**Need**
- Public health insurers buy arms for above-elbow amputees by tender, at one fixed price, with repairs promised for five years.
- We offer an above-elbow prosthesis: a cable-locked elbow with forearm balance and plug-in wiring, and a passive cosmetic right hand for a small adult.
- 1,500 a year. Local prosthetic workshops fit and repair it with hand tools.

**Use**
- Elbow bends from straight to at least 120°. It locks at any angle, without steps or electricity.
- One harness cable works the lock. The user has 25 N and 20 mm of pull. A full pull frees the elbow until the next one.
- Locked, it carries 230 N at 305 mm from the elbow's axis.
- The upper arm turns at least 70° each way, against friction that can be set from 2 to 8 N m.
- Lift for the level forearm is set by the user, without tools, from 0.7 to 1.8 N m.
- The hand steadies and pushes things, with up to 50 N at the knuckles.
- 200 lock pulls a day for five years, in sweat and rain.

**Fit**
- Upper-arm connection 70 mm across; the socket is laminated over it, 2.5 mm thick.
- Elbow axis at most 40 mm below the connection's top, for long stumps.
- At most 90 mm wide at the elbow, for sleeves.
- The workshop cuts the forearm to any length from 250 to 270 mm, and glues in a 50 mm wrist ring. Hand thread M12 x 1.5.
- Wiring for a later electric hand: 7.2 V, 1 A, two electrodes and a switch.

**Limits**
- 860 g with the hand, uncut.
- Works cost under €700, with tooling spread over five years.
- ISO 22523; skin contact to ISO 10993.

**Maker**
- A mid-sized orthopaedic firm with machining, sheet work, composites, printing and assembly. Suppliers cast, forge, mould, sinter, heat-treat, plate, sew and make electronics.

## Design

**1. One load governs the elbow**

230 N at 305 mm is 70 N m about the elbow. The same moment tilts the upper-arm joint. The axis may lie only 40 mm below the connection, and the elbow may be only 90 mm wide. So the lock must sit on the axle, between its bearings, with the turning joint directly above it. I put the axis 35 mm under the ring's top, the lock in a ball 69 mm across, and the turning joint inside the ring.

**2. A lock without teeth**

A toothed lock is strong but has steps. A disc brake of the same 14.5 mm radius, at a friction of 0.1, needs 70 / (0.0145 x 0.1) = 48 kN of clamping on one face, and still 4.8 kN on ten, which no harness can release. A wrap spring has no steps, and the load tightens it.

- The drum is 29 mm across. The spring is 420 stainless flat wire, 3.5 x 1.3 mm, in 16.6 coils, with its bore ground 0.08 mm under the drum.
- The grip is EI x 2 x 0.08 / 32.2² = 120 N mm. The coils multiply it by exp(93.5 x friction), which gives 210 N m at 0.08 but only 83 N m at 0.07. So the grease must hold no solid lubricant, and every lock is proof-loaded. At 0.06, which oil or rain could bring, it slips at 33 N m and drops the load. Four more coils must raise that to 0.12 x exp(116 x 0.06) = 126 N m, with the pusher backed off by 7.5° instead of 5.5°: at 0.06 the load winds the coils by 1,010 / 200,000 / (0.06 x 14.5 / 16.1) = 0.093 rad, or 5.4°, and a tang that met the pusher would open the lock.
- Wire tension is 70,000 / 16.1 = 4.3 kN, or about 1,010 MPa on the ground 3.3 x 1.3 mm section. Hardened 420 yields at about 1,450 MPa, so that is 0.7 of its yield.
- A brazed washer carries this pull to the frame on about 20 mm², at 220 MPa. 6061-T6, which yields at 276 MPa, would leave little margin, so the frame is 7075-T6 (503 MPa).

The lock holds only against extension. A locked forearm can still be raised, which is useful.

**3. One cable, two states**

A second cable for "stay free" would need a second body movement. Instead a lever opens the coils, and a pawl steps an eight-position cam at each full pull. Every other position has a slot that lets the lever return and lock; the others hold it up. The lever turns 47°, which takes 17 mm of cable. I estimate 20 N, to be tested. Pawl and cam are hardened, for 200 pulls a day is 365,000 in five years.

**4. From steel axle to plastic forearm**

A plastic hub on the axle would creep. The axle ends in 9 mm squares, which carry 3 mm stainless straps. Glass-filled polyamide inserts are moulded over these, through countersunk holes, and glued into the shell. If play leaves the right ear with all 70 N m, its square sees about 550 MPa in shear, for the tie nut's 6.2 mm recess hollows it. The axle is hardened 420, which yields in shear at about 0.58 x 1,450 = 840 MPa.

The straps seat on shoulders, so the tie screw cannot clamp the joint. A hardened dog on the axle stops flexion at 135°. A rubber block ends extension, with the dog as backstop 2° later.

**5. Turning the upper arm**

A slit clamp round the ring would be simple, but it needs width outside the 70 mm connection. I press a bronze pad into a V groove with 15° flanks in the inner ring instead. The wedge multiplies the force: 460 N x 0.08 x (28.3 / sin 15° + 27.5) mm = 5 N m, enough to hold 16 N sideways at the forearm's end. Eighteen disc springs soften the setting; pressed flat they give 9 N m. A pin in a slot stops the turn at 80° each way.

**6. Lift that follows the weight**

An elastic strap pulls hardest with the arm straight, where the forearm needs no lift. So a spiral spring works through two belts and a twin cam, which gives the most lift near 90°. A 30:1 worm winds it. Its lead angle, atan(0.8 / 9.6) = 4.8°, is meant to lock itself, so the user turns a 32 mm thumbwheel and lets go. Without help from the worm's bearings, that takes a friction above 0.8 / 9.6 x cos 20° = 0.078 in the greased thread, to be tested; if it creeps back, the worm needs a brake. The travel between stops is 245° x 30 / 360 = 20.4 turns.

**7. A forearm to cut, with a scoop**

A hand-laid carbon shell would be lighter, but its labour on every arm goes against the €700 aim. Moulded ABS spreads its tool over 7,500 arms, and a workshop saw cuts it. Strength allows it at the waist: 230 N x 87 mm on a 55.2 mm tube with a 2.4 mm wall is 4 MPa, and ABS yields at about 40 MPa.

The forearm is 305 mm long. From 218 mm outward its bore is 50.4 to 52 mm, which takes the wrist ring and its glue.

At full flexion the socket would strike a plain tube, so the front is scooped out. Moulded in one piece, that floor would trap the cores and bury the balance. It is a separate liner on two screws.

**8. Wires and sweat**

A small fused board under the top cover has sockets for battery, electrodes and switch. The switch's socket is of another series, so its lead and an electrode's can't be swapped. A greased O-ring seals the cover to the ring. The loom rounds the right ear hub with slack and ends in a plug behind the shortest cut. The lock cord leaves through a guide flared at both mouths. The gap between ball and forearm is open, so the lock's main pieces are stainless and greased.

**9. The hand**

A silicone glove covers foam on five soft 1.6 mm wires, so the fingers can be posed. The wires stand in an aluminium plate with the M12 stud. But 50 N at the knuckles, 75 mm past the plate, is 3.8 N m, and the wires yield at 5 x 1.6³ / 6 x 250 = 850 N mm. So two 5 mm aluminium rods are pressed into the plate and lean between the wires up to the knuckles. They bend with 3,800 / (2 x 12.3) = 155 MPa, and 6061-T6 yields at 276 MPa. Whether the foam passes the load on to them is to be tested. A brass hub turns in the wrist ring against an O-ring and a nylon-tipped screw.

**Making, at 1,500 a year**

- Frame: turned and milled from bar. A die would not repay itself, and 7075 is not a die-casting alloy.
- Rings, pins, palm rods, worm, wrist hub and hand plate: turned. Flats, slots and the rods' leaning holes are added on the mill.
- Straps, lever, pawl and dog: laser-cut. Square and hexagon are broached from round pilot holes, with 0.06 mm of play.
- Wrap spring: coiled soft, brazed, hardened on a mandrel, then ground.
- Shell, liner, ball covers, casing, spring drum and twin cam: injection-moulded, with draft. Running bores in casing and cam are finished afterwards.
- Rubber block and glove: moulded. Inner hand: foamed round its wires and rods.
- Bought: bushes, disc springs, O-rings, screws, dowels, clips and the hand plug.

**Assembly and service**

1. Fit ratchet, lever and lock into the frame from below; set the lever's pusher against the spring's tang, and back it off.
2. Add collar, cable, rubber block, axle, hubs and cap.
3. Lower the turning ring with its brake onto the frame; screw on the top plate; tie on the ears.
4. Build the balance on the bench. Slide it into the shell, then the liner, then the ball with its ears, which are glued.
5. Anchor the strap; fit clamp, lamination ring and top cover; proof-load the lock.
6. Cut the forearm, glue in the wrist ring, and draw the glove's cuff over the end.

For repair, the strap's clamp and the thumbwheel are taken off, and the tie screw comes out through a blanked hole in the left ear. The ears are sprung off, and ball, liner and balance slide out in turn.

**Check**

- Flexion 120°: met, 135°. Stepless lock: met.
- 230 N at 305 mm: missed by the lock at a friction of 0.06 without the longer coil; axle calculated; straps, inserts, glue, shell and turning joint to be tested.
- Cable: travel met as drawn, 17 mm, but 17 x 55 / 47 = 20 mm with the longer coil and its pusher, which need 8° more of the lever. A cable arm a tenth shorter must bring that to 18 mm, at about 22 N; both to be tested.
- Full pull frees until the next: met by the cam.
- Rotation 70°: met, 80°. Friction 2 to 8 N m: to be tested; 9 N m calculated at the top, about 1 N m at the bottom.
- Lift 0.7 to 1.8 N m: estimated 0.6 to 2, to be tested. Setting without tools: met.
- Hand load: palm's rods calculated; the foam round them to be tested. Five-year duty, sweat and rain: to be tested.
- Axis height 40 mm: met, 35. Width 90 mm: met, 78.6, or 84 with the longer coil.
- 70 mm connection, 50 mm wrist ring, M12 x 1.5: met. Cutting from 250 to 270 mm: met.
- Wiring: to be tested. The supply leaves two of the loom's four cores for signals, one for each electrode, and a switch signal would have to share one. So the switch breaks the supply on the board instead, which needs no core and keeps the four-pole plug that electric hands commonly take.
- Repair with hand tools: met for reaching ball, liner and balance; missed for the lock, which pressed pins hold in the frame, so the workshop exchanges the ball whole. We stock proof-loaded balls from the first delivery and for the promised five years, as many as the duty test calls for, since a lock opened there would go back untested.
- 860 g: missed, at an estimated 990 g. The steel lock and the ABS shell are the price of strength and cost. A 1 mm carbon shell would save only about 75 g of the ABS shell's 160 g. So other parts must also be lightened before release, to make up the 130 g and what the longer coil adds, unless the insurers agree to a heavier arm.
- €700: not costed; the moulded shell and the barstock frame serve it. It stays open until pieces, labour and a 7,500th of the tooling are added up, before release.
- ISO 22523 and ISO 10993: to be tested.

Weak spots: the lock's margin falls fast with friction. The rated load winds its coils by an estimated 4.5°, or 5.4° at a friction of 0.06. The axle's flats have 1.8° of play, which a load keeps shut. Laminate thicker than 2.5 mm costs flexion.

To do next, as the model below has neither the longer lock nor lighter parts yet:

1. Lengthen the lock. Frame, axle, ball and ears have to grow 5.4 mm wider for its coils, and the lever's stroke and cable arm have to be laid out anew. Then load lock and palm; no release before that.
2. Settle the weight and add up the cost, which also hold up release.

design.py (build123d, millimetres) builds the pieces and their assembly, and ends with product, the parts list, where each made piece names the folder of its shop programs. Its other words: bodies: what moves as one, the first standing still; joins: how the copies of a body hold; joints: a tree, each at 0 in the pose drawn; holds_by: the pair that keeps a setting, or hand, or load; loose: taken away before the rest moves; stops: copies that meet at the end of a range; couples: gears, screws, belts and cables; followers: pushed along until they touch; springs: their two ends; cables: drawn only; order: each copy with the way it comes from, and how far; show: about six seconds of the product at work; stands: false if it is held, hung or bolted down; mounted: what a wall, door or bench holds; slack: loose by nature, but captive; along: threaded on before the wire is fixed; slings: cloth or cord fast to two bodies; in_place: wound, tied or threaded where it sits; carries: the load of its use; yearly: how many are made in a year; spec: the ratings, loads, sizes and flows of such a product; turn: leaves its place by turning; tools: tool points with their payload. Part 1 of 4:

FILE: design.py
"""Above-elbow prosthesis: cable-locked elbow with forearm balance and plug-in wiring, and a passive cosmetic hand.

Three frames. Ball: origin at the elbow's centre, Z up the upper arm, Y along the axle, -X to the front.
Forearm: same origin and Y, -X to the wrist, +Z to the front. Hand: origin in the cuff's mouth, Z to the fingers, -Y its back.
Angles about the axle count from +X toward +Z.
"""
import functools
import math
from collections import Counter, defaultdict

from build123d import *


# ---------------------------------------------------------------- pose and ranges
FLEXION, FULL_FLEXION, ROTATION = 85, 135, 80
ARM = Pos(114.5, 112, 230.5) * Rot(0, 0, 29.5) * Rot(0, -18.5, 0) * Rot(76.5, 0, 0)
BALL = ARM * Rot(0, 90 - FLEXION, 0)

# ---------------------------------------------------------------- forearm shell
FOREARM = 305
MID = -7  # the forearm's centre line lies behind the axle
WAIST = -218  # narrowest place; from here to the open end the bore, 50.4 to 52, takes the 50 mm wrist ring and its glue
# x, half width, half depth, wall, fullness in front, fullness behind (2 is an ellipse)
SHELL_ROWS = [(-FOREARM, 28.4, 28.4, 2.4, 2, 2), (-260, 28, 28, 2.4, 2, 2), (-230, 27.7, 27.7, 2.4, 2, 2), (WAIST, 27.6, 27.6, 2.4, 2, 2),
              (-198, 28.1, 28.1, 2.4, 2, 2), (-180, 29.5, 29.5, 2.5, 2, 2), (-150, 33.5, 33.3, 2.6, 2, 2), (-120, 37.5, 36.7, 2.9, 2.05, 2.05),
              (-95, 39, 37.8, 3.2, 2.2, 2.2), (-60, 39.3, 38.1, 3.1, 2.9, 2.4), (-25, 39.3, 38.1, 2.75, 4.5, 2.5), (20, 39.3, 38.1, 2.3, 4.6, 2.5)]
RIM = [(-125, 37), (-103, 30.5), (-72, 21.5), (-38, 14), (-10, 12)]  # the scoop's rim, seen from the side
EAR_R, HEEL_X, HEEL_Z = 12, -1, -36  # heel: the shell's rear edge
LIP_R = 3.5  # the rim is rounded into the scoop
SEAM_X, SEAM_W, SEAM_LOW = -25, 0.6, 11  # a seam crosses each ear's rim
SCOOP_APEX, SCOOP_SLOPE, SCOOP_HALF, SCOOP_DEPTH, SCOOP_FULL = (-97, 27), 36, 34, 36, 2.7
LINER_WALL, LINER_HALF, LINER_EDGE = 2, 32, 17.5  # with its draft it slides out between the ear inserts; its edge there lies this far over the scoop's floor
LINER_LEGS, LINER_LEG_D, LEG_CORE_TOP = [(-32, 15.5), (-32, -15.5)], 7, -22.5
TRACK_Z, TRACK_W, TRACK_DRAFT = -40.4, 8, 0.5  # each leg slides in and stands on a level track in the shell
LINER_POST = (-92, 6, 1.8)  # its place, length and thickness
LINER_FRONT = -99  # under the shell its front ends in a blunt, free face, which takes the gate
BALL_GAP, BALL_GAP_R = 30, 42  # the liner ends in an arc, this far from the axle

# ear straps and their inserts
EAR_IN, STRAP_T, GLUE_GAP = 32, 3.04, 0.1
STRAP_EYE_R, STRAP_KNEE, STRAP_END, STRAP_END_R = 10, ((-23, -2), (-23, -17)), (-72, MID), 4.5
STRAP_HOLES, STRAP_SINK = [((-15, -5), 4), ((-34, -9), 6), ((-46, -8.5), 6), ((-58, -7.5), 5), ((-70, MID), 4)], 0.8  # countersunk: the insert is moulded through them as rivets
INSERT_EYE_R, INSERT_DIP, INSERT_CREST = 11.5, (-23.5, -0.9), [(-27, -0.5), (-33, 12.3), (-50, 15.5), (-56, 15)]  # the crest is a wedge beside the liner
LAMINATE, RING_PLAY = 2.5, 0.3  # at full flexion the ears are hollowed for the ring and for the socket that is laminated over its grooves
WASHER_D, WASHER_T, NUT_D, NUT_BOSS, TIE_L = 13, 1.3, 15, (6, 2.7), 72.6
EAR_HOLE_D, EAR_BLANK_Y = 10, (36.9, 39.1)  # the tie screw comes out through this blanked hole in the left ear

# ---------------------------------------------------------------- upper-arm rotation
RING_D, RING_LOW, RING_SEAT, RING_TOP = 70, 15.2, 17.7, 35
RING_GROOVES, RING_GROOVE_D, RING_EDGE = [(20, 22.5), (23.5, 25), (26, 27.5)], 67.4, 0.2  # the socket's fibres are tied into them; their edges are broken
RING_THREAD, RING_PITCH, RING_BORE, RING_MOUTH = 64, 1, 63.1, 68.4
DECK, SHOULDER, SEAT_TOP, PLATE_TOP, COVER_TOP = 13.5, 15, 24, 27, 30  # heights over the axle
SHOULDER_D, SEAT_D, SEAT_BORE, CLAMP_FLANGE_D = 66, 55, 42, 65.7
SCREW_CIRCLE, PLATE_SCREWS, SNAP_GROOVE = 24.7, 8, (17.8, 20.3, 43.6)
SEAL_CORD, SEAL_SEAT_D, SEAL_TOP = 1.5, 60.5, 28.9  # between top cover and lamination ring, greased and squeezed 13%
STOP_PIN_D, STOP_PIN_Z, STOP_HEAD, STOP_FLATS, STOP_SLOT_R, STOP_SLOT_TOP = 5.5, 18.3, (6.4, 1.7), 4, 29.6, 21.8
# Two set screws at the back, under the laminate's edge, lock the lamination ring in any two of the clamp ring's notches.
LOCK_SCREW, LOCK_SCREW_Z, NOTCHES, NOTCH = (3, 4), 17.9, 24, (3.2, 30.55, 1.2)  # a notch's width, the radius of its floor and of its corners
FRICTION_Z, SHOE_W, SHOE_BACK, SHOE_HEEL, SHOE_HEAD = 6.5, 12, -18.2, -6.5, 3.5
# The pad wedges in a V groove of the clamp ring, and presses the ring's far side on its seat: 0.138 m x friction x force. Greased, at a friction of 0.08,
# the 460 N of six packs of disc springs DIN 2093 A 8 hold 5 N m; pressed flat, with 810 N, they hold 9 N m, and 11 at 0.1.
# The screw has 340 degrees from slack to flat, and at the lightest setting, 1 N m, it still holds the strap clamp with 190 N.
PAD_Z, PAD_W, PAD_BACK, PAD_TIP_R, PAD_STEM = 19.8, 12, 24.2, 29.1, (4, 10.5)
VEE_MOUTH, VEE_FLANK, VEE_ROOT_R = 3, 15, 29.5
DISC, DISC_PACK, DISC_PACKS, DISC_SET = (8, 4.2, 0.4, 0.2), 3, 6, 0.11

# ---------------------------------------------------------------- ball
BALL_R, CAP_R, COLLAR_TOP_R, BALL_ROOM_R, BALL_FLAT, BALL_WALL = 34.5, 34.3, 33.5, 32.6, 30.2, 1.8
BAND_R, BAND_W, BAND_WALL, BAND_NOTCH = 33.4, 15, 1.3, -5.7  # the strap's bed on the cap
CAP_PAD_W, CAP_PAD_TOP, CAP_PAD_LAND, CAP_PAD_GAP = 12, -4.9, 1, 0.1  # a pad behind the edge that the strap turns over bears on the frame's front
HUB_R, HUB_DISC_R = 9.7, 13.2
CLAMP_R, CLAMP_LOW, CLAMP_HIGH, BRIDGE = 34, -2, 13.3, (-31.4, 11.6)  # the clamp's top lip covers a bridge of the collar: its face and its underside
BEAD_Z, BEAD_GROOVE = 1.5, (4.2, 3.1, 17.4)  # height, depth and length of the groove for the strap's bead
PORT_Y, PORT_Z, PORT_D = 12.5, 9.5, 5  # the lock cable leaves by the left hole; its twin is blanked, and has no cable way behind it
COVER_DISH, BLANK_SEAT = 0.8, 28.6
GATE_FLAT = 0.4  # a flat on the cover's rim, under its chamfer, keeps the gate's stub off the turning ring
BLANK_CENTRE, BLANK_ARC, BLANK_ANGLES, BLANK_HEAD, BLANK_PLUG = (-14, 0), 26.7, (-30, -10, 10, 30), (6, 8.8, 1.3), (4.4, 7)
BOARD_Z, BOARD_T, BOARD_R, BOARD_FRONT, BOARD_HALF, BOARD_SCREWS, BOARD_SCREW_HOLE = 20.7, 1.6, 20.5, -9, 18.8, [(0, 9.5), (0, -9.5)], 2.4
FRAME_R, FRAME_LOW, CHEEK_IN, CHEEK_OUT = 31.5, -23, 19, 25
FRONT_IN, FRONT_OUT, FRONT_LOW, POCKET_R = -24.5, -29.8, -2, 4.8
HEEL_HALF = 6.5  # the front wall reaches down to the shoe's heel
BLOCK_IN, FRONT_BLOCK_END, REAR_BLOCK_END, REAR_BLOCK_LOW = 19, -11.5, 8.5, 3.5  # two blocks stop the dog; the rear one anchors the lock and carries the bumper
BUMPER_Z, BUMPER_H, BUMPER_W, BUMPER_OUT = 7.7, 11, 17, 40
BUMPER_PIN, BUMPER_PIN_Z, BUMPER_PINS, BUMPER_SKIN = (3, 16), 10.4, (4, -4), 1.5  # 6.7 mm of rubber lie under the pins
LEDGE_X, LEDGE_Z, CAP_SCREWS = -2.5, -18, [(-6.5, 22.6), (-6.5, -22.6)]
LOOM_HOLE, LOOM_HOLE_D = (-16.3, 9.2), 8  # the loom's JST ZH plug passes it
GUIDE_X, GUIDE_D, GUIDE_BORE, GUIDE_FLARE_R = (-31.1, -28.2, -22.6), 4.5, 1.2, 2  # its nose, shoulder and inner end
CORD_D, NIPPLE_D, NIPPLE_L = 0.8, 2.8, 4
TIGHT, SOFT_GRIP = 0.02, 0.15  # holes for pressed pins are reamed this much under size; soft blanks and the bumper grip by this much a side

# ---------------------------------------------------------------- axle and lock
AXLE_SMALL, AXLE_BIG, AXLE_HEX, AXLE_SQUARE = 12, 15, 13, 9
FLATS_PLAY = 0.06  # across the flats, in drum, dog and ear straps: 1.8 degrees in all, which a load on the locked forearm keeps shut
AXLE_END, FLATS_FROM, BUSH_OUT, HEX_TO, END_FLOAT, BUSH_CHAMFER = 34.95, 30, 26, -5, 0.15, 0.7
DRUM_D, DRUM_FROM, DRUM_TO = 29, -15.7, 8.1
# A dog on the axle's hexagon meets the front block at full flexion, and the rear block 2 degrees past straight, when the bumper has given 1.3 mm.
# At the rated 70 N m it presses 3.3 kN on the frame, with 250 MPa.
DOG_R, DOG_HUB_R, DOG_T, DOG_Y, OVERSTRETCH = 25, 14, 3.04, -18.8, 2
# The wrap spring's bore is ground 0.08 under the drum: 119 N mm of grip. Friction acts at the bore and tension at the wire's middle, so 16.6 coils
# multiply it by exp(93.5 x friction): 210 N m at 0.08, 83 at 0.07, and 160 at 0.08 with a bore that is 0.02 too wide.
# Lock and alternator run in a light lithium grease without solids. At the rated 70 N m the leg pulls 4.3 kN, 0.7 of the wire's yield.
WRAP_WIRE, WRAP_HEAD, WRAP_GRIP, WRAP_STOCK, WRAP_PITCH, WRAP_Y, WRAP_TURNS = (3.5, 1.3), (6, 4.4), 0.08, 0.2, 1.34, -14.8, 16
# The leg leaves the coil at this angle, and its washer bears on the rear block this far along it, with 220 MPa; a pin under the leg keeps it there.
LEG_ANGLE, LEG_LENGTH, LEG_SLOT_W, KEEPER_AT, KEEPER = 68, 18, 1.6, 13.5, (2, 10)
ANCHOR_D, ANCHOR_R, ANCHOR_ANGLE, ANCHOR_Y = 5, 20.5, 29, (8.9, 24)  # this pin anchors the lever's spring, and the lever rests on it
# The rated load stretches the wire and carries its tang 4.5 degrees toward the pusher. So the pusher, a set screw, is run up to the tang
# at assembly and backed off by the lost motion, 2.2 mm; its reach takes up 8 degrees of winding error either way.
TANG_ANGLE, TANG_BEND_R, TANG_REACH, LOST_MOTION = 295, 6, 25, 5.5
PUSHER_R, PUSHER_Y, PUSHER_L, PUSHER_OUT, POST_D, POST_SPIGOT_D = 23, 7, 10, 3.5, 6, 4
# The forearm slips from 20 degrees of the lever (9 N on the cable), the ratchet cam holds it free at 31 with the coils 0.06 clear,
# and the pawl takes hold at 36 and steps the cam with 0.7 mm to spare (20 N).
STROKE, FREE_AT, PAWL_AT, LEVER_Y, LEVER_T, LEVER_BORE = 47, 31, 36, 9, 2.28, 17.5
CABLE_ARM, CABLE_ANGLE, CABLE_BOSS, CABLE_Y, FINGER_ARM, FINGER_ANGLE, FINGER_L = 23, 239.2, 3.5, 12.9, 15, 287, 5
WHEEL_ARM, WHEEL_ANGLE, WHEEL_Y, WHEEL_TEETH, WHEEL_BORE = 19, 283, 12.1, 8, 3.5
STAR_R, STAR_ROOT_R, STAR_T, FINGER_SLOT_W = 10, 7.75, 2.1, 2.4
RATCHET_R, RATCHET_ROOT_R, RATCHET_T, RATCHET_ROOT_ANGLE, RATCHET_HOOK = 6.5, 4, 2.5, 320, 8  # a tooth's tip overhangs its root by the hook, in degrees
PAWL_ARM, PAWL_ANGLE, PAWL_LENGTH, PAWL_POINTS, PAWL_Y, PAWL_T = 23.5, 4, 14, 251, 14.6, 1.9
PAWL_REST = (5, 149)  # the pin that the pawl's tail rests on, from its pivot

# ---------------------------------------------------------------- forearm balance
BELT_T, STRAP_W, BELT_W, BELT_Y, FOLD_R = 1, 14, 8, 10, 1.5
ROLLER, ROLLER_D = (-22, -35), 9
CAM, CAM_FLANGE_R, CAM_FLANGE_Y, CAM_WALL, CAM_PIN_D = (-84, -14), 22.5, (7.6, 9.4), 2, 4
# radius, throw and its direction, and the slot for the belt's end. The lever arms make the lift follow the forearm's weight.
STRAP_CAM, BELT_CAM = (18, 3, 205, 240), (12.5, 8.5, 85, -17)
ROOT_R, ROOT_BELT_R = 0.9, 0.5  # the roots of the cams' walls and the drum's floor are rounded, by less where a belt or the spiral lies beside them
BARREL, BARREL_R, BARREL_BORE_R, BARREL_Y, BARREL_PIN, BARREL_SLOT = (-130, -7), 18.7, 17, (5.9, 7.4, 22), (20.8, 135), 114
# The spiral gives 148 N mm a radian. As wound it lifts 0.2, 0.5, 0.9 and 0.5 N m at 0, 45, 90 and 120 degrees: the uncut forearm with its own hand.
SPIRAL_T, SPIRAL_W, SPIRAL_Y, SPIRAL_HOOK_R, SPIRAL_HALF_TURNS, SPIRAL_STEP, SPIRAL_WOUND = 0.75, 12, 8.1, 3.2, 15, 0.52, 170
# Its outer end is folded back round the drum's wall, and a leg bears on the outside, so that the hook can't pivot
SPIRAL_BACK, SPIRAL_KNEE, SPIRAL_LEG = 2, 48, 6  # the straight after the fold, the knee's angle, and the leg
# Two pins in the worm wheel meet a rib, one at each end of the setting. At one end the spiral lifts 0.6 N m, where the shortest forearm weighs 0.7,
# and still keeps the belts taut at full flexion; at the other it lifts 2 N m.
UNWIND, WIND_UP = 50, 195
WIND_PIN_D, WIND_PIN_R, WIND_RIB = 3, 8.4, (3, -3, 6.9)  # the rib's width, its face, and its top under the arbor
WIND_PAD_Y, WIND_LEDGE = -6.8, (-15.5, -127, 5)  # beside the rib: the thickened wall's face; the ledge's top, where it widens, and its reach
ARBOR_D, ARBOR_Y, ARBOR_FLAT = 8, (-11.5, 25.3), (-8, -2)
MODULE, WORM_WHEEL_TEETH, WORM_D, WORM_WHEEL_W, BACKLASH = 0.8, 30, 9.6, 4, 0.12  # greased; lead angle 4.8 degrees: it locks itself
WORM_X = BARREL[0] + (MODULE * WORM_WHEEL_TEETH + WORM_D) / 2
WORM_THREAD, WORM_EAR, WORM_COLLAR, WORM_COLLAR_D, WORM_END, WORM_TAP = (-13, -1), (1, 5.5), (-34, -28), 11.5, -42, 6.5
THUMBWHEEL_D, THUMBWHEEL_Z = 32, (-46, -40.5)
CASING_NARROW, CASING_WIDE, CASING_WALL, CASING_JOG, CASING_LOW, CASING_FLOOR = 8.5, 22.4, 2.3, -58, -41, -30
# The worm's thrust goes from its upper bearing through a gusset into three ribs outside the wall; the outer two run on under the floor to the far wall.
WORM_RIB_PITCH, WORM_RIB_OUT, GUSSET = 7.5, 19, (4, -3.7, -9)  # the gusset's thickness, its tip under the neck, and its foot on the wall
CASING_FEET = [(-39, -42.2), (-9, -42.5)]  # x, and the shell's inside there
FOAM_X, FOAM_D, FOAM_T, FOAM_HOLE_D, PLUG_D = -210, 52.5, 10, 6, 9  # the foam disc keeps the hand plug behind the shortest cut

# ---------------------------------------------------------------- hand
GLOVE_WALL = 1.5
# z, x of thumb side, x of little-finger side, y of centre, half thickness, fullness, skew, arch, knuckle relief, drop of the outer side
PALM_ROWS = [(0, -30, 30, 0, 29, 2, 0, 0, 0, 0), (17, -28, 28, 0, 27.5, 2, 0, 0, 0, 0), (33, -26.2, 26.2, -1, 25, 2, 0, 0, 0, 0),
             (46, -23.8, 24.8, -3, 22, 2.1, 0.05, 0, 0, 0), (57, -26, 26, -6, 20.5, 2.2, 0.1, 0, 0.4, 0), (69, -28.5, 27.7, -9.5, 19, 2.4, 0.18, 1, 0.9, 1),
             (82, -29.3, 30, -15, 15.5, 2.6, 0.25, 3, 1.4, 2), (94, -29.4, 32, -19.5, 13, 2.8, 0.3, 4, 2, 4), (105, -29.3, 33, -24, 12, 3, 0.32, 4, 5, 7)]
# x, y, z and radius at the web, along the first bone, at both joints and at the tip
FINGERS = {
    "index": [(-21.4, -29, 114.5, 7.4), (-22, -29.5, 126, 7.3), (-23.1, -30, 137, 7.3), (-25.9, -22.5, 147, 6.1), (-29.2, -14.5, 154, 5.7), (-32, -8, 157, 4.8)],
    "middle": [(-4.8, -28, 116, 7), (-5.6, -28.5, 127, 7), (-5.9, -28, 138.5, 7.4), (-8.4, -19.5, 149.5, 6.2), (-11.8, -10.5, 156.5, 5.8), (-14.5, -3, 159.5, 4.7)],
    "ring": [(10.2, -22, 113.5, 6.8), (10, -22.5, 125, 7), (10.1, -22, 136.5, 7.4), (8.7, -13.5, 146.5, 6.2), (5.9, -4.5, 153, 5.4), (3.1, 3, 155.5, 4.5)],
    "little": [(25.1, -14, 108.5, 6.3), (25.6, -13.5, 118, 5.9), (26.9, -13, 127.5, 6.4), (26.3, -6.5, 137, 5.6), (24.5, 0.5, 142.5, 5), (22.8, 6.5, 145.5, 4.2)]}
THUMB = [(-30.5, -6, 77.5, 11.5), (-36.7, -4, 87, 8), (-39.3, -1.5, 97.5, 7.2), (-41.8, -1.5, 105.5, 6.8), (-44.2, 0, 111.5, 5.5)]
THUMB_ROWS, THUMB_COLUMNS = (4, 5, 6, 7), (22, 23, 24, 25)  # where the thumb leaves the palm
TIP = 0.9  # a fingertip's dome, in radii
CREASE_PITCH, CREASE_R, CREASE_DEPTH, CREASE_BOW = 2.2, 0.7, 0.3, 11  # three creases cross each middle knuckle
FINGER_WIRE_D, FINGER_BEND_R, WIRE_KNEE = 1.6, 10, 58
WIRE_ROOTS = {"thumb": (-14, 4), "index": (-12, -7), "middle": (-3, -11), "ring": (7, -9), "little": (14, -1)}
HAND_PLATE_D, HAND_PLATE_Z, STUD_D, STUD_PITCH, STUD_L = 40, (24, 30), 12, 1.5, 15  # hand stud M12 x 1.5
# Two rods stiffen the palm up to the knuckles: where each leaves the plate, and its heading. 50 N there bend them with 155 MPa, and they press on their holes with 95.
CORE_RODS, CORE_ROD_D, CORE_ROD_L, CORE_ROD_SEAT = [((-7.5, -9), (-4.5, -16, 74)), ((2, -10), (0.5, -12.5, 74))], 5, 80, 5
WRIST_D, WRIST_Z, WRIST_HUB_D, WRIST_WEB = 50, (1, 12), 17, 9
WRIST_BOSS_D, WRIST_TOP, WRIST_SCREW_Z, WRIST_SEAT = 29, 18, 14.3, (21, 1.25)  # the boss has the friction screw, and the O-ring's seat under the hub's flange


# ================================================================ geometry helpers
def polar(r, angle, centre=(0, 0)):
    return (centre[0] + r * math.cos(math.radians(angle)), centre[1] + r * math.sin(math.radians(angle)))


def bearing(a, b):
    """The direction from a to b, in degrees."""
    return math.degrees(math.atan2(b[1] - a[1], b[0] - a[0]))


def half_section(points):
    """The closed outline (r, z) of a round piece, to revolve about Z."""
    with BuildSketch(Plane.XZ) as sketch:
        with BuildLine():
            Polyline(*points, close=True)
        make_face()
    return sketch.sketch


def between_rows(rows, x):
    """The row at x, on curves that pass through the given rows and never overshoot them."""
    rates = [[(v - u) / (b[0] - a[0]) for u, v in zip(a, b)] for a, b in zip(rows, rows[1:])]
    slopes = [rates[0], *([2 * p * q / (p + q) if p * q > 0 else 0 for p, q in zip(a, b)] for a, b in zip(rates, rates[1:])), rates[-1]]
    k = max(i for i in range(len(rows) - 1) if i == 0 or rows[i][0] <= x)
    step = rows[k + 1][0] - rows[k][0]
    t = (x - rows[k][0]) / step
    return [(1 + 2 * t) * (1 - t) ** 2 * a + t * (1 - t) ** 2 * step * p + t * t * (3 - 2 * t) * b + t * t * (t - 1) * step * q
            for a, b, p, q in zip(rows[k], rows[k + 1], slopes[k], slopes[k + 1])]


def oval(half, depth, full, angle):
    """The point of a superellipse at that angle."""
    c, s = polar(1, angle)
    return polar((abs(c / half) ** full + abs(s / depth) ** full) ** (-1 / full), angle)


def pegs(places, d, low, high, draft=0.0):
    """Upright round pegs; with draft they narrow toward `high`."""
    with BuildPart() as part:
        with BuildSketch(Plane.XY.offset(low)):
            with Locations(*places):
                Circle(d / 2)
        extrude(amount=abs(high - low), dir=(0, 0, high - low), taper=draft)
    return part.part


def slab(x, y, z):
    """A box between two values on each axis."""
    return Solid.make_box(abs(x[1] - x[0]), abs(y[1] - y[0]), abs(z[1] - z[0]), Plane((min(x), min(y), min(z))))


def across(point, y, turn=0):
    """Places a piece that is drawn as seen along the axle: its XY is the frame's XZ, and its Z points to -Y."""
    return Pos(point[0], y, point[1]) * Rot(90, 0, 0) * Rot(0, 0, turn)


def along_y(point, y, side=1):
    """Places a round piece with its Z toward +Y, or with side -1 toward -Y."""
    return Pos(point[0], y, point[1]) * Rot(-90 * side, 0, 0)


def along_x(x, y, z, side=1):
    return Pos(x, y, z) * Rot(0, 90 * side, 0)


def bore_y(point, d, y0, y1):
    return Solid.make_cylinder(d / 2, y1 - y0, Plane((point[0], y0, point[1]), z_dir=(0, 1, 0)))


def bore_x(y, z, d, x0, x1):
    return Solid.make_cylinder(d / 2, x1 - x0, Plane((x0, y, z), z_dir=(1, 0, 0)))


def tangent(a, b):
    """The straight run from wheel a to wheel b, each (centre, radius; minus if passed clockwise): its heading and length."""
    span = math.dist(a[0], b[0])
    return bearing(a[0], b[0]) - math.degrees(math.asin((b[1] - a[1]) / span)), math.sqrt(span ** 2 - (b[1] - a[1]) ** 2)


def round_wheels(wheels):
    """The closed outline that a band takes round the wheels."""
    runs = [tangent(a, b)[0] for a, b in zip(wheels, wheels[1:] + wheels[:1])]
    edges = []
    for (centre, r), (after, s), come, go in zip(wheels, wheels[1:] + wheels[:1], runs[-1:] + runs, runs):
        sweep = math.copysign((math.copysign(1, r) * (go - come)) % 360, r)
        if r:
            edges.append(Edge.make_three_point_arc(*(polar(r, come - 90 + sweep * f, centre) for f in (0, 0.5, 1))))
        edges.append(Edge.make_line(polar(r, go - 90, centre), polar(s, go - 90, after)))
    return Face(Wire(edges))


def belt_way(wheels, first, last):
    """A belt's way over its wheels as (start, heading, moves); a move is (length, 0) or (degrees, radius).
    first, last: the degrees that it wraps the end wheel, and the straight tail beyond."""
    runs = [tangent(a, b) for a, b in zip(wheels, wheels[1:])]
    heading = runs[0][0] - math.copysign(first[0], wheels[0][1])
    start = polar(-first[1], heading, polar(wheels[0][1], heading - 90, wheels[0][0]))
    moves, now = [(first[1], 0)], heading
    for (_, r), (way, length) in zip(wheels, runs):
        moves += [(math.copysign((math.copysign(1, r) * (way - now)) % 360, r), abs(r)), (length, 0)]
        now = way
    return start, heading, [*moves, (math.copysign(last[0], wheels[-1][1]), abs(wheels[-1][1])), (last[1], 0)]


def strip(start, heading, moves, thickness):
    """The edge-on outline of a strip that follows the moves."""
    sides = ([], [])
    ends = [polar(k * thickness / 2, heading + 90, start) for k in (1, -1)]
    for amount, r in moves:
        centre = polar(math.copysign(r, amount), heading + 90, start)
        if r:
            stations = [(polar(math.copysign(r, amount), heading + amount * f - 90, centre), heading + amount * f) for f in (0, 0.5, 1)]
        else:
            stations = [(start, heading), (polar(amount, heading, start), heading)]
        for side, k in zip(sides, (1, -1)):
            points = [polar(k * thickness / 2, way + 90, p) for p, way in stations]
            side.append(Edge.make_three_point_arc(*points) if r else Edge.make_line(*points))
        start, heading = stations[-1]
    return Face(Wire([Edge.make_line(*ends), *sides[0], *sides[1], Edge.make_line(*(polar(k * thickness / 2, heading + 90, start) for k in (1, -1)))]))


def wire_sections(start, heading, toward, moves):
    """A bent wire's section before each move and after the last. Moves: ("FEED", length), ("TURN", degrees), ("BEND", degrees, radius, pitch)."""
    ends = [Plane(start, x_dir=toward, z_dir=heading)]
    for word, amount, *bend in moves:
        r, pitch = bend or (0, 0)
        step = {"FEED": Pos(0, 0, amount), "TURN": Rot(0, 0, amount), "BEND": Pos(r, pitch * amount / 360, 0) * Rot(0, amount, 0) * Pos(-r, 0, 0)}[word]
        ends.append(Plane(ends[-1].location * step))
    return ends


def bent_wire(section, wire, coiled=None, bore=None):
    """If the coils are ground, `coiled` is their section, and `bore` is what the wheel takes off the legs."""
    with BuildPart() as part:
        for end, (word, amount, *bend) in zip(wire_sections(*wire), wire[-1]):
            r, pitch = bend or (0, 0)
            if pitch:
                coil = Plane((r, 0, 0), x_dir=(-1, 0, 0), z_dir=(0, pitch, 0)) * Edge.make_helix(abs(pitch), abs(pitch) * amount / 360, r, lefthand=pitch < 0)
                sweep(end * (coiled or section), path=end * coil, is_frenet=True)
            elif word != "TURN":
                leg = revolve(end * section, Axis((r, 0, 0), (0, 1, 0)).located(end.location), amount, mode=Mode.PRIVATE) if r else extrude(end * section, amount=amount, mode=Mode.PRIVATE)
                add(leg - bore if bore else leg)
    return part.part


def turned(outline):
    with BuildPart() as part:
        revolve(half_section(outline), Axis.Z)
    return part.part


# ================================================================ standard parts
COUNTERSUNK_HEAD = {3: 6.72, 4: 8.96}  # ISO 10642
CLEARANCE = {2.5: 2.9, 3: 3.4, 4: 4.5}
KEY = {2.5: 1.5, 3: 2, 4: 2.5}


def countersink(d, depth):
    """The hole for a countersunk screw whose head ends at z = 0."""
    head, hole = COUNTERSUNK_HEAD[d] / 2, CLEARANCE[d] / 2
    return turned([(0, 2), (head + 0.05, 2), (head, 0), (hole, hole - head), (hole, -depth), (0, -depth)])


def shank(d, length):
    return [(d / 2, d / 10 - length), (d * 0.4, -length), (0, -length)]


def with_socket(outline, key, top):
    with BuildPart() as part:
        revolve(half_section(outline), Axis.Z)
        with BuildSketch(Plane.XY.offset(top)):
            RegularPolygon(key / 2, 6, major_radius=False)
        extrude(amount=-0.65 * key, mode=Mode.SUBTRACT)
    return part.part


def make_countersunk_screw(d, length):
    head = COUNTERSUNK_HEAD[d] / 2
    return with_socket([(0, 0), (head, 0), (d / 2, d / 2 - head), *shank(d, length)], KEY[d], 0)


def make_cap_screw():
    return with_socket([(0, 1.4), (0.95, 1.4), (2.15, 0.56), (2.35, 0.21), (2.35, 0), (1.25, 0), *shank(2.5, 8)], KEY[2.5], 1.4)


def make_set_screw(d, length):
    return with_socket([(0, 0), (d / 2, 0), *shank(d, length)], d / 2, 0)


def make_wrist_screw():
    """M4 x 6 with a nylon tip, which ends at z = 0."""
    return with_socket([(0, 6), (1.6, 6), (2, 5.6), (2, 1.4), (1.6, 1), (1, 1), (1, 0), (0, 0)], 2, 6)


def make_disc_spring():
    outside, inside, thickness, cone = DISC
    return turned([(outside / 2, 0), (outside / 2, thickness), (inside / 2, thickness + cone), (inside / 2, cone)])


def make_board_screw():
    return turned([(0, 1.83), (1.4, 1.83), (2.1, 1.06), (2.1, 0), (1.1, 0), (1.1, -4.74), (0.2, -6.5), (0, -6.5)])


def make_dowel(d, length):
    return turned([(0, 0), (d * 0.4, 0), (d / 2, d / 10), (d / 2, length - d / 10), (d * 0.4, length), (0, length)])


def make_sleeve(bore, outside, low, high):
    return turned([(bore / 2, low), (outside / 2, low), (outside / 2, high), (bore / 2, high)])


def make_bush(bore, length):
    """Flanged composite bush; z = 0 is under its flange."""
    r = bore / 2
    return turned([(r, 1 - length), (r + 0.6, 1 - length), (r + 1, 1.4 - length), (r + 1, 0), (r + 4, 0), (r + 4, 1), (r, 1)])


def make_o_ring(bore, cord):
    with BuildPart() as part:
        Torus((bore + cord) / 2, cord / 2)
    return part.part


def make_clip(groove, outside, thickness, mouth):
    with BuildPart() as part:
        with BuildSketch():
            Circle(outside / 2)
            Circle(groove / 2, mode=Mode.SUBTRACT)
            Rectangle(outside, mouth, align=(Align.MIN, Align.CENTER), mode=Mode.SUBTRACT)
        extrude(amount=thickness)
    return part.part


def make_circlip():
    """DIN 471, 17 x 1."""
    inner, lug, gap = 8.1, 3.8, 3.3
    with BuildPart() as part:
        with BuildSketch():
            with Locations((0, 0.46)):
                Circle(inner + 1.84)
            with Locations((0, -0.6 * inner)):
                Rectangle(gap + 6.8, inner + lug, align=(Align.CENTER, Align.MAX))
            Circle(inner + lug, mode=Mode.INTERSECT)
            Circle(inner, mode=Mode.SUBTRACT)
            Rectangle(gap, inner + 2 * lug, align=(Align.CENTER, Align.MAX), mode=Mode.SUBTRACT)
            with Locations((-3.35, -9.6), (3.35, -9.6)):
                Circle(0.85, mode=Mode.SUBTRACT)
        extrude(amount=1)
    return part.part


# ================================================================ forearm
@functools.cache
def forearm_body(walls=0, gap=0):
    """The forearm as a solid loft; with walls=1 the room inside it, which runs past both ends, less a gap."""
    first, last, sections = -FOREARM - 2, SHELL_ROWS[-1][0], []
    for k in range(34):
        x, half, depth, wall, front, rear = between_rows(SHELL_ROWS, first + (last - first) * k / 33)
        less = walls * wall + gap
        points = [oval(half - less, depth - less, front if a % 360 < 180 else rear, a) for a in range(230, 590, 10)]
        sections.append(Wire([Edge.make_spline([Vector(x, y, MID + z) for y, z in points], periodic=True, parameters=list(range(37)))]))
    return Solid.make_loft(sections)


def side_view(drop=0):
    """What is left of the forearm, seen along the axle: rim, ear and heel."""
    rim = [(x, z - drop) for x, z in RIM]
    ear_end = polar(EAR_R, -20)
    with BuildSketch(Plane.XZ) as sketch:
        with BuildLine():
            Spline(*rim, tangents=(polar(1, bearing(*RIM[:2])), (1, 0)))
            Line(rim[-1], (0, EAR_R - drop))
            TangentArc((0, EAR_R - drop), ear_end, tangent=(1, 0))
            Polyline(ear_end, (HEEL_X, HEEL_Z), (HEEL_X, -60), (-FOREARM, -60), (-FOREARM, rim[0][1]), rim[0])
        make_face()
    return sketch.sketch


def scoop(grow=0):
    """The trough that clears the socket when the arm is bent."""
    floor = Plane(origin=(SCOOP_APEX[0], 0, SCOOP_APEX[1]), x_dir=(0, 1, 0), z_dir=(polar(1, -SCOOP_SLOPE)[0], 0, polar(1, -SCOOP_SLOPE)[1]))
    points = [oval(SCOOP_HALF + grow, SCOOP_DEPTH + grow, SCOOP_FULL, a) for a in range(180, 361, 15)]
    points = [(-SCOOP_HALF - grow - 0.5, 60), (-SCOOP_HALF - grow - 0.2, 25), *points, (SCOOP_HALF + grow + 0.2, 25), (SCOOP_HALF + grow + 0.5, 60)]
    with BuildPart() as part:
        with BuildSketch(floor.offset(-40)):
            with BuildLine():
                curve = Spline(*[(y, z + SCOOP_DEPTH) for y, z in points])
                Line(curve @ 1, curve @ 0)
            make_face()
        extrude(amount=220)
    return part.part


@functools.cache
def relief():
    """All that lies behind the rim and outside the scoop."""
    with BuildPart() as part:
        extrude(side_view(), amount=50, both=True)
        add(scoop() - slab((-12, 100), (-50, 50), (-150, -23)), mode=Mode.SUBTRACT)  # it spares the heel
        boxes = {e: e.bounding_box() for e in part.edges() if e.geom_type != GeomType.LINE}
        fillet([e for e, box in boxes.items() if abs(e.center().Y) < 45 and box.min.Z > EAR_R - 1 and box.min.X > RIM[0][0] + 5], LIP_R)
    return part.part


def back_of_shell(x, y=0):
    """The shell's outside on its back."""
    _, half, depth, _, _, full = between_rows(SHELL_ROWS, x)
    return MID - depth * (1 - abs(y / half) ** full) ** (1 / full)


def back_screw(x, y=0):
    """Where a countersunk screw lies in the shell's back; beside the middle, its seat is a low boss."""
    return Pos(x, y, back_of_shell(x, max(abs(y) - 1, 0)) + 0.1) * Rot(180, 0, 0)


def ring_room():
    """Where the lamination ring and the socket stand at full flexion."""
    ring, low, tied = RING_D / 2 + RING_PLAY, RING_LOW - RING_PLAY, RING_GROOVES[0][0] - RING_PLAY
    return Rot(0, 90 - FULL_FLEXION, 0) * turned([(0, low), (ring, low), (ring, tied), (ring + LAMINATE, tied), (ring + LAMINATE, 70), (0, 70)])


def ear_hollows():
    return ring_room() & slab((-45, 0), (-45, 45), (0, 30)) - slab((-45, 0), (-EAR_IN, EAR_IN), (0, 30))


@functools.cache
def shell_outside():
    """The forearm's outer shape as one solid, with the holes in its back."""
    with BuildPart() as part:
        add(forearm_body())
        add(relief(), mode=Mode.INTERSECT)
        add(slab((SEAM_X - SEAM_W / 2, SEAM_X + SEAM_W / 2), (-45, 45), (SEAM_LOW, 20)), mode=Mode.SUBTRACT)
        add(pegs([(WORM_X, 0)], THUMBWHEEL_D + 1.4, -48, -36, 1), mode=Mode.SUBTRACT)
        seat = back_screw(*LINER_LEGS[0]).position.Z - 0.1
        add(pegs(LINER_LEGS, LINER_LEG_D + 1, seat, seat + 2.5, -20))
        with Locations(*(back_screw(x) for x, _ in CASING_FEET), *(back_screw(*leg) for leg in LINER_LEGS)):
            add(countersink(3, 5), mode=Mode.SUBTRACT)
        add(ear_hollows(), mode=Mode.SUBTRACT)
    return part.part


@functools.cache
def shell_room():
    """The room inside the shell, with the tracks for the liner's legs."""
    sides = (-TRACK_W / 2, TRACK_W / 2)
    with BuildPart() as part:
        add(forearm_body(1))
        for x, y in LINER_LEGS:
            track = Pos(x, y, TRACK_Z) * Rot(0, TRACK_DRAFT, math.copysign(TRACK_DRAFT, y))
            add(track * slab((-85, 50), sides, (-4, 0)), mode=Mode.SUBTRACT)
            add(track * slab((-5, 50), sides, (0, 4)))
    return part.part


def make_forearm_shell():
    # here the scoop is a screwed liner, so that both cores draw out and the balance can be reached
    with BuildPart() as part:
        add(shell_outside())
        add(shell_room(), mode=Mode.SUBTRACT)
        add(bore_y((0, 0), EAR_HOLE_D, 0, 45), mode=Mode.SUBTRACT)
    return part.part


def make_ear_blank():
    with BuildPart() as part:
        Cylinder(EAR_HOLE_D / 2 + SOFT_GRIP, EAR_BLANK_Y[1] - EAR_BLANK_Y[0], align=(Align.CENTER, Align.CENTER, Align.MIN))
        fillet(part.faces().sort_by(Axis.Z)[-1].edges(), 0.3)
    return part.part


@functools.cache
def liner_top():
    """The liner's upper face and edges, with all that lies under them."""
    with BuildPart() as part:
        add(forearm_body(1, GLUE_GAP))
        add(relief(), mode=Mode.INTERSECT)
        with BuildSketch(Plane.XY.offset(-26)):
            with Locations((-60, 0)):
                Rectangle(100, 2 * LINER_HALF)
            with Locations((BALL_GAP_R - BALL_GAP, 0)):
                Circle(BALL_GAP_R, mode=Mode.SUBTRACT)
        extrude(amount=59, taper=0.6, mode=Mode.INTERSECT)
        with BuildSketch(Plane.XZ):  # beside the inserts the edge is blunt
            edge = (SCOOP_APEX[0], SCOOP_APEX[1] + LINER_EDGE)
            Polygon(edge, polar(110, -SCOOP_SLOPE, edge), (0, edge[1]), align=None)
        extrude(amount=50, both=True, mode=Mode.SUBTRACT)
    return part.part


def liner_props():
    """Two legs that are screwed to the shell's back, and a post that rests on the casing's right wall."""
    (x, length, thickness), top = LINER_POST, SCOOP_APEX[1]
    with BuildPart() as post:
        with BuildSketch(Plane.XY.offset(CASING_TOPSIDE[5][1])):
            with Locations((x, -CASING_NARROW - CASING_WALL / 2)):
                Rectangle(length, thickness - 0.5)
        extrude(amount=top - CASING_TOPSIDE[5][1], taper=-0.6)
        extrude(casing_side(), amount=40, both=True, mode=Mode.SUBTRACT)
    with BuildPart() as part:
        add([pegs(LINER_LEGS, LINER_LEG_D, TRACK_Z, top, -1), post.part])
        add(scoop(LINER_WALL / 2), mode=Mode.SUBTRACT)
    return part.part


def make_scoop_liner():
    """With the ball out and its two screws undone, it slides out at the elbow, and the balance after it."""
    with BuildPart() as part:
        add(liner_top())
        add(scoop(LINER_WALL), mode=Mode.INTERSECT)
        split(bisect_by=Plane.YZ.offset(LINER_FRONT))
        add(liner_props())
        add([pegs(LINER_LEGS, 4, TRACK_Z, TRACK_Z + 4.5), pegs(LINER_LEGS, 4, TRACK_Z + 4.5, LEG_CORE_TOP, 1)], mode=Mode.SUBTRACT)
    return part.part


STRAP_SQUARE = AXLE_SQUARE + FLATS_PLAY


def strap_outline():
    (upper, lower), end = STRAP_KNEE, (STRAP_END, STRAP_END_R)
    with BuildSketch() as sketch:
        add(round_wheels([((0, 0), STRAP_EYE_R), (upper, 0), end, (lower, 0)]))
        for centre, d in STRAP_HOLES:
            with Locations(centre):
                Circle(d / 2, mode=Mode.SUBTRACT)
        Rectangle(STRAP_SQUARE, STRAP_SQUARE, mode=Mode.SUBTRACT)
    return sketch.sketch


def make_ear_strap():
    with BuildPart() as part:
        extrude(strap_outline(), amount=STRAP_T, dir=(0, 0, 1))
        for centre, d in STRAP_HOLES:
            with Locations(Pos(*centre, STRAP_T), Pos(*centre) * Rot(180, 0, 0)):
                CounterSinkHole(d / 2, d / 2 + STRAP_SINK, STRAP_T, 90)
    return part.part


@functools.cache
def ear_insert_body():
    """The insert on the +Y side before its strap is taken out: flat inside, and shaped to the shell outside."""
    outline = round_wheels([((0, 0), INSERT_EYE_R), *((corner, 0) for corner in (INSERT_DIP, *INSERT_CREST)), (STRAP_END, STRAP_END_R + 1.5), ((STRAP_KNEE[1][0], STRAP_KNEE[1][1] - 1.5), 0)])
    with BuildPart() as part:
        extrude(across((0, 0), EAR_IN) * outline, amount=6, dir=(0, 1, 0))
        add(forearm_body(1, GLUE_GAP), mode=Mode.INTERSECT)
        add(ring_room(), mode=Mode.SUBTRACT)
        add(bore_y((0, 0), NUT_D + 0.4, EAR_IN - 1, EAR_IN + 7) & slab((-10, 10), (0, 50), (-WASHER_D / 2 - 0.15, WASHER_D / 2 + 0.15)), mode=Mode.SUBTRACT)
    return part.part


@functools.cache
def make_ear_insert_left():
    with BuildPart() as part:
        add(ear_insert_body())
        add(across((0, 0), EAR_IN + STRAP_T) * make_ear_strap(), mode=Mode.SUBTRACT)
    return part.part


def make_ear_insert_right():
    with BuildPart() as part:
        add(mirror(make_ear_insert_left(), Plane.XZ, mode=Mode.PRIVATE))
    return part.part


HUB_Y = BUSH_OUT + END_FLOAT


def make_ear_hub():
    """It turns with the axle's two flats, leaves the bush's flange the end float, and leads the loom out of the ball; the tie screw doesn't squeeze it."""
    disc, top = BALL_FLAT + 0.3 - HUB_Y, EAR_IN - HUB_Y - 0.05
    with BuildPart() as part:
        revolve(half_section([(AXLE_SMALL / 2 + 0.1, 0), (HUB_R - 0.05, 0), (HUB_R, disc), (HUB_DISC_R, disc), (HUB_DISC_R, top), (0, top),
                              (0, FLATS_FROM - HUB_Y), (AXLE_SMALL / 2 + 0.05, FLATS_FROM - HUB_Y)]), Axis.Z)
        with BuildSketch():
            Circle(AXLE_SMALL / 2 + 0.05)
            Rectangle(AXLE_SQUARE + 0.1, 2 * AXLE_SMALL, mode=Mode.INTERSECT)
        extrude(amount=top, mode=Mode.SUBTRACT)
        with BuildSketch(Plane.XY.offset(top)):
            with Locations(polar(HUB_DISC_R, 225)):
                Rectangle(2 * (HUB_DISC_R - 7.6), 4.6, rotation=45)
        extrude(amount=-top, taper=-0.6, mode=Mode.SUBTRACT)
    return part.part


END_WASHER = [(3.5, 0), (WASHER_D / 2, 0), (WASHER_D / 2, WASHER_T), (4.5, WASHER_T), (3.5, WASHER_T - 1)]


def make_end_washer():
    return turned(END_WASHER)


END_NUT = [(NUT_BOSS[0] / 2 - 0.3, -NUT_BOSS[1]), (NUT_BOSS[0] / 2, 0.3 - NUT_BOSS[1]), (NUT_BOSS[0] / 2, 0), (NUT_D / 2, 0), (NUT_D / 2, WASHER_T)]


def make_end_nut():
    """Captive in the right ear, whose insert holds its flats. With the tie screw out, the ears are sprung off the axle."""
    with BuildPart() as part:
        revolve(half_section([(2, -NUT_BOSS[1]), *END_NUT, (2, WASHER_T)]), Axis.Z)
        Box(2 * NUT_D, WASHER_D, NUT_D, mode=Mode.INTERSECT)
    return part.part


# ================================================================ upper-arm rotation
THREAD_END, SKIRT_BORE = SEAT_TOP - 0.5, CLAMP_FLANGE_D + 0.3
LOCK_SCREWS = [Rot(0, 0, side * 180 / NOTCHES) * along_x(RING_D / 2, 0, LOCK_SCREW_Z) for side in (1, -1)]
RING_OUTSIDE = [(RING_D / 2 - 0.8, RING_LOW), (RING_D / 2, RING_LOW + 0.8), (RING_D / 2, RING_TOP - RING_EDGE), (RING_D / 2 - RING_EDGE, RING_TOP)]
RING_MOUTH_CONE = [(RING_MOUTH / 2, RING_TOP), (RING_BORE / 2, COVER_TOP)]
RING_RELIEF = (THREAD_END, THREAD_END + 1.6, RING_THREAD + 0.3)


def groove(low, high, root_d, top_d):
    return [(top_d / 2, low), (root_d / 2, low), (root_d / 2, high), (top_d / 2, high)]


def fibre_groove(low, high):
    top = RING_D / 2
    return [(top, low - RING_EDGE), *groove(low, high, RING_GROOVE_D, RING_D - 2 * RING_EDGE), (top, high + RING_EDGE)]


def make_lamination_ring():
    """It is screwed home on the clamp ring's flange, and turned back to the last notch, 0.04 mm at most; so any ring fits any elbow."""
    low, high, relief_d = RING_RELIEF
    with BuildPart() as part:
        revolve(half_section([*RING_OUTSIDE[:2], *(p for z in RING_GROOVES for p in fibre_groove(*z)), *RING_OUTSIDE[2:], *RING_MOUTH_CONE,
                              (RING_BORE / 2, high), (relief_d / 2, high), (relief_d / 2, low), (RING_THREAD / 2, low), (RING_THREAD / 2, RING_SEAT),
                              (SKIRT_BORE / 2, RING_SEAT), (SKIRT_BORE / 2, RING_LOW)]), Axis.Z)
        with Locations(*LOCK_SCREWS):
            Hole(LOCK_SCREW[0] / 2, LOCK_SCREW[1] + 1)
    return part.part


CLAMP_RING_BORE, CLAMP_RING_TOP = SEAT_D + 0.15, SEAT_TOP - 0.15
CLAMP_RING_RELIEF = (RING_SEAT, RING_SEAT + 1.8, RING_D - 2 * LOCK_SCREW[1])  # the lock screws seat on its root
CLAMP_RING_NOSE = [(RING_THREAD / 2, THREAD_END - 0.1), (RING_THREAD / 2 - 0.6, CLAMP_RING_TOP)]
NOTCH_TOP = RING_SEAT + 0.1


def vee(inner, outer):
    """The flanks of the brake's groove between two radii, as (r, z) from its middle."""
    return [(r, side * (VEE_MOUTH / 2 - (r - CLAMP_RING_BORE / 2) * math.tan(math.radians(VEE_FLANK)))) for r, side in ((inner, -1), (outer, -1), (outer, 1), (inner, 1))]

def stop_slot():
    """Its flat ends meet the stop pin's flats."""
    ends = [[polar(STOP_FLATS / 2, side * (ROTATION + 90), polar(r, side * ROTATION)) for r in (22, 40)] for side in (1, -1)]
    with BuildSketch() as sketch:
        Polygon((0, 0), *ends[1], (40, -40), (40, 40), *ends[0][::-1], align=None)
        Circle(STOP_SLOT_R, mode=Mode.INTERSECT)
        fillet([v for v in sketch.vertices() if math.hypot(v.X, v.Y) > STOP_SLOT_R - 0.1 and abs(v.Y) > 1], 0.85)
    return sketch.sketch


def make_clamp_ring():
    """Lies between the frame's shoulder and the top plate, greased."""
    bore, (width, floor, corner) = CLAMP_RING_BORE / 2, NOTCH
    with BuildPart() as part:
        revolve(half_section([(bore + 0.4, SHOULDER), (CLAMP_FLANGE_D / 2, SHOULDER), (CLAMP_FLANGE_D / 2, RING_SEAT), *groove(*CLAMP_RING_RELIEF, RING_THREAD)[1:], *CLAMP_RING_NOSE,
                              (bore, CLAMP_RING_TOP), *((r, PAD_Z + z) for r, z in vee(bore, VEE_ROOT_R)[::-1]), (bore, SHOULDER + 0.4)]), Axis.Z)
        with BuildSketch(Plane.XY.offset(SHOULDER)):
            add(stop_slot())
        extrude(amount=STOP_SLOT_TOP - SHOULDER, mode=Mode.SUBTRACT)
        with BuildSketch(Plane.XY.offset(SHOULDER)):
            with PolarLocations(floor, NOTCHES, 180 / NOTCHES):
                RectangleRounded(5, width, corner, align=(Align.MIN, Align.CENTER))
        extrude(amount=NOTCH_TOP - SHOULDER, mode=Mode.SUBTRACT)
    return part.part


STOP_PIN_R, STOP_PIN_L, STOP_FLATS_LOW = STOP_PIN_D / 2, 6, -0.4
STOP_PIN = [(STOP_PIN_R - 0.5, -STOP_PIN_L), (STOP_PIN_R, 0.5 - STOP_PIN_L), (STOP_PIN_R, 0), (STOP_HEAD[0] / 2, 0), (STOP_HEAD[0] / 2, STOP_HEAD[1])]


def make_stop_pin():
    with BuildPart() as part:
        revolve(half_section([(0, -STOP_PIN_L), *STOP_PIN, (0, STOP_HEAD[1])]), Axis.Z)
        add([slab((-5, 5), (side * STOP_FLATS / 2, side * 5), (STOP_FLATS_LOW, STOP_HEAD[1])) for side in (1, -1)], mode=Mode.SUBTRACT)
    return part.part


COVER_R = RING_BORE / 2 - 0.3
TOP_PLATE_OUTSIDE = [(COVER_R, SEAT_TOP), (COVER_R, PLATE_TOP)]
TOP_PLATE_INSIDE = [(SEAT_BORE / 2 + 0.3, PLATE_TOP), (SEAT_BORE / 2, PLATE_TOP - 0.3), (SEAT_BORE / 2, SEAT_TOP)]
PLATE_HOLES, COVER_PEG, COVER_PEG_D = [polar(SCREW_CIRCLE, 360 * (k + 0.5) / PLATE_SCREWS) for k in range(PLATE_SCREWS)], (SCREW_CIRCLE + 1, 0), 4
TAB_NOTCH = (8, SNAP_GROOVE[2], 1.2)  # the cover's snap tabs pass through


def make_top_plate():
    with BuildPart() as part:
        revolve(half_section(TOP_PLATE_OUTSIDE + TOP_PLATE_INSIDE), Axis.Z)
        with Locations(*[(x, y, PLATE_TOP) for x, y in PLATE_HOLES]):
            add(countersink(3, 4), mode=Mode.SUBTRACT)
        add(pegs([COVER_PEG], COVER_PEG_D + 0.1, SEAT_TOP, PLATE_TOP), mode=Mode.SUBTRACT)
        with BuildSketch(Plane.XY.offset(SEAT_TOP)):
            RectangleRounded(*TAB_NOTCH)
        extrude(amount=PLATE_TOP - SEAT_TOP, mode=Mode.SUBTRACT)
    return part.part


# The heel bears on the frame, the screw draws the middle forward, and the head, which leans back over the lock, presses the pad through the disc springs.
PACK_H = DISC_PACK * DISC[2] + DISC[3] - DISC_SET
SHOE_SEAT, SHOE_TOP, SHOE_NECK, SHOE_FACE = DISC_PACKS * PACK_H - PAD_BACK, SEAT_TOP - 0.5, PAD_Z - DISC[0] / 2 - 0.8, FRONT_IN + 0.7
SHOE_OUTLINE = [(SHOE_BACK, SHOE_HEEL), (SHOE_BACK, FRICTION_Z - 2), (SHOE_SEAT + SHOE_HEAD, SHOE_NECK), (SHOE_SEAT + SHOE_HEAD, SHOE_TOP), (SHOE_SEAT, SHOE_TOP), (SHOE_SEAT, SHOE_NECK),
                (SHOE_FACE, FRICTION_Z + 4), (SHOE_FACE, SHOE_HEEL + 3.5), (FRONT_IN, SHOE_HEEL + 2), (FRONT_IN, SHOE_HEEL)]
# The packs stand rim to rim in pairs.
DISC_PLACES = [along_x((2 * pair + 1) * PACK_H - PAD_BACK + side * k * DISC[2], 0, PAD_Z, side) for pair in range(DISC_PACKS // 2) for side in (-1, 1) for k in range(DISC_PACK)[::side]]


def make_friction_shoe():
    with BuildPart() as part:
        with BuildSketch(Plane.XZ):
            Polygon(*SHOE_OUTLINE, align=None)
        extrude(amount=SHOE_W / 2, both=True)
        add([bore_x(0, FRICTION_Z, 4, FRONT_IN, 0), bore_x(0, PAD_Z, PAD_STEM[0] + 0.2, FRONT_IN, 0)], mode=Mode.SUBTRACT)
    return part.part


PAD_BLANK_R, PAD_END = PAD_W / 2 + 0.6, PAD_BACK - PAD_STEM[1]
PAD_RIM, PAD_HALF = math.sqrt(PAD_TIP_R ** 2 - PAD_BLANK_R ** 2), vee(PAD_BACK, PAD_TIP_R)[-1][1]
PAD_OUTSIDE = [(PAD_BLANK_R, PAD_RIM), (PAD_BLANK_R, PAD_BACK), (PAD_STEM[0] / 2, PAD_BACK), (PAD_STEM[0] / 2, PAD_END + 0.4), (PAD_STEM[0] / 2 - 0.4, PAD_END)]


def make_friction_pad():
    """A segment of a V ring on a stem. The upper arm's axis is its X."""
    with BuildPart() as part:
        with BuildSketch(Plane.XZ):
            with BuildLine():
                TangentArc((0, PAD_TIP_R), PAD_OUTSIDE[0], tangent=(1, 0))
                Polyline(*PAD_OUTSIDE, (0, PAD_END), (0, PAD_TIP_R))
            make_face()
        revolve(axis=Axis.Z)
        add(Rot(0, 90, 0) * turned(vee(PAD_END - 1, PAD_TIP_R + 1)), mode=Mode.INTERSECT)
        Box(10, PAD_W, 3 * PAD_TIP_R, mode=Mode.INTERSECT)
    return part.part


# ================================================================ ball
ANCHOR, WHEEL = polar(ANCHOR_R, ANCHOR_ANGLE), polar(WHEEL_ARM, WHEEL_ANGLE)
WRAP_BORE = DRUM_D - WRAP_GRIP
WRAP_COIL_R = (WRAP_BORE + WRAP_WIRE[0]) / 2 - WRAP_STOCK
LEG = Pos(0, WRAP_Y, 0) * Rot(0, 180 - LEG_ANGLE, 0) * Pos(-WRAP_COIL_R, 0, 0)  # Z runs out along the wrap spring's leg, and X down from it
KEEPER_PIN = tuple((LEG * Pos((WRAP_WIRE[0] + KEEPER[0]) / 2 + 0.05, 0, KEEPER_AT)).position)[::2]
KEEPER_END = WRAP_Y + WRAP_WIRE[1] / 2
FRAME_FOOT = (math.sqrt(FRAME_R ** 2 - FRAME_LOW ** 2), FRAME_LOW)
FRAME_HEAD = [(FRAME_R, DECK), (SHOULDER_D / 2, DECK), (SHOULDER_D / 2, SHOULDER), (SEAT_D / 2, SHOULDER), (SEAT_D / 2, SEAT_TOP - 0.4), (SEAT_D / 2 - 0.4, SEAT_TOP)]
SHOE_SLOT_X, SHOE_SLOT_W, SHOE_SLOT_R, PLATE_TAP, CAP_TAP = FRONT_IN - 0.4, SHOE_W + 1.4, 1.6, 8, 8.5
FRAME_BORE = [(SEAT_BORE / 2 + 0.4, SEAT_TOP), (SEAT_BORE / 2, SEAT_TOP - 0.6), *groove(*SNAP_GROOVE, SEAT_BORE)[::-1], (SEAT_BORE / 2, DECK - 1)]
BUSH_BORES = {1: AXLE_BIG + 2, -1: AXLE_SMALL + 2}
PAD_WINDOW, PAD_SILL, PIN_SHANK_D, RAM_HOLE_D = PAD_W + 0.1, PAD_Z - PAD_HALF - 0.1, 2.5, 4  # the ram that presses the ratchet pin in comes through the far cheek
BUMPER_PIN_X, LOOM_HOLE_END = BUMPER_OUT - BUMPER_SKIN - BUMPER_PIN[1], FRONT_BLOCK_END + 1
# Each is open downward, so that the clutch goes in from below: its width, its top over the leg's middle, and its floor along the leg.
LEG_SLOTS = [(WRAP_HEAD[0] + 0.5, WRAP_HEAD[0] / 2 + 0.6, LEG_LENGTH), (LEG_SLOT_W, WRAP_WIRE[0] / 2 + 0.5, LEG_LENGTH - 5.5)]


def lock_room(rear):
    """The room between the cheeks and the blocks, seen from above; `rear` is the rest of its outline behind the right cheek."""
    corners = [(45, CHEEK_IN), (FRONT_IN, CHEEK_IN), (FRONT_IN, FRONT_BLOCK_END), (-BLOCK_IN, FRONT_BLOCK_END), (-BLOCK_IN, -CHEEK_IN), *rear]
    with BuildSketch() as sketch:
        Polygon(*corners, align=None)
        fillet([v for v in sketch.vertices() if v.X < FRONT_IN + 1 or (v.Y < 1 - CHEEK_IN and v.X < 40)], POCKET_R)
    return sketch.sketch


LOCK_ROOMS = [(lock_room([(45, -CHEEK_IN)]), REAR_BLOCK_LOW), (lock_room([(BLOCK_IN, -CHEEK_IN), (BLOCK_IN, REAR_BLOCK_END), (45, REAR_BLOCK_END)]), DECK)]


def leg_slot(width, top):
    return Pos(8 - top, 0) * SlotOverall(16, width, mode=Mode.PRIVATE)


def bead_groove():
    """As seen from the front: X is the ball's Y."""
    return RectangleRounded(BEAD_GROOVE[2], BEAD_GROOVE[0], 1.7, mode=Mode.PRIVATE).moved(Pos(0, BEAD_Z))
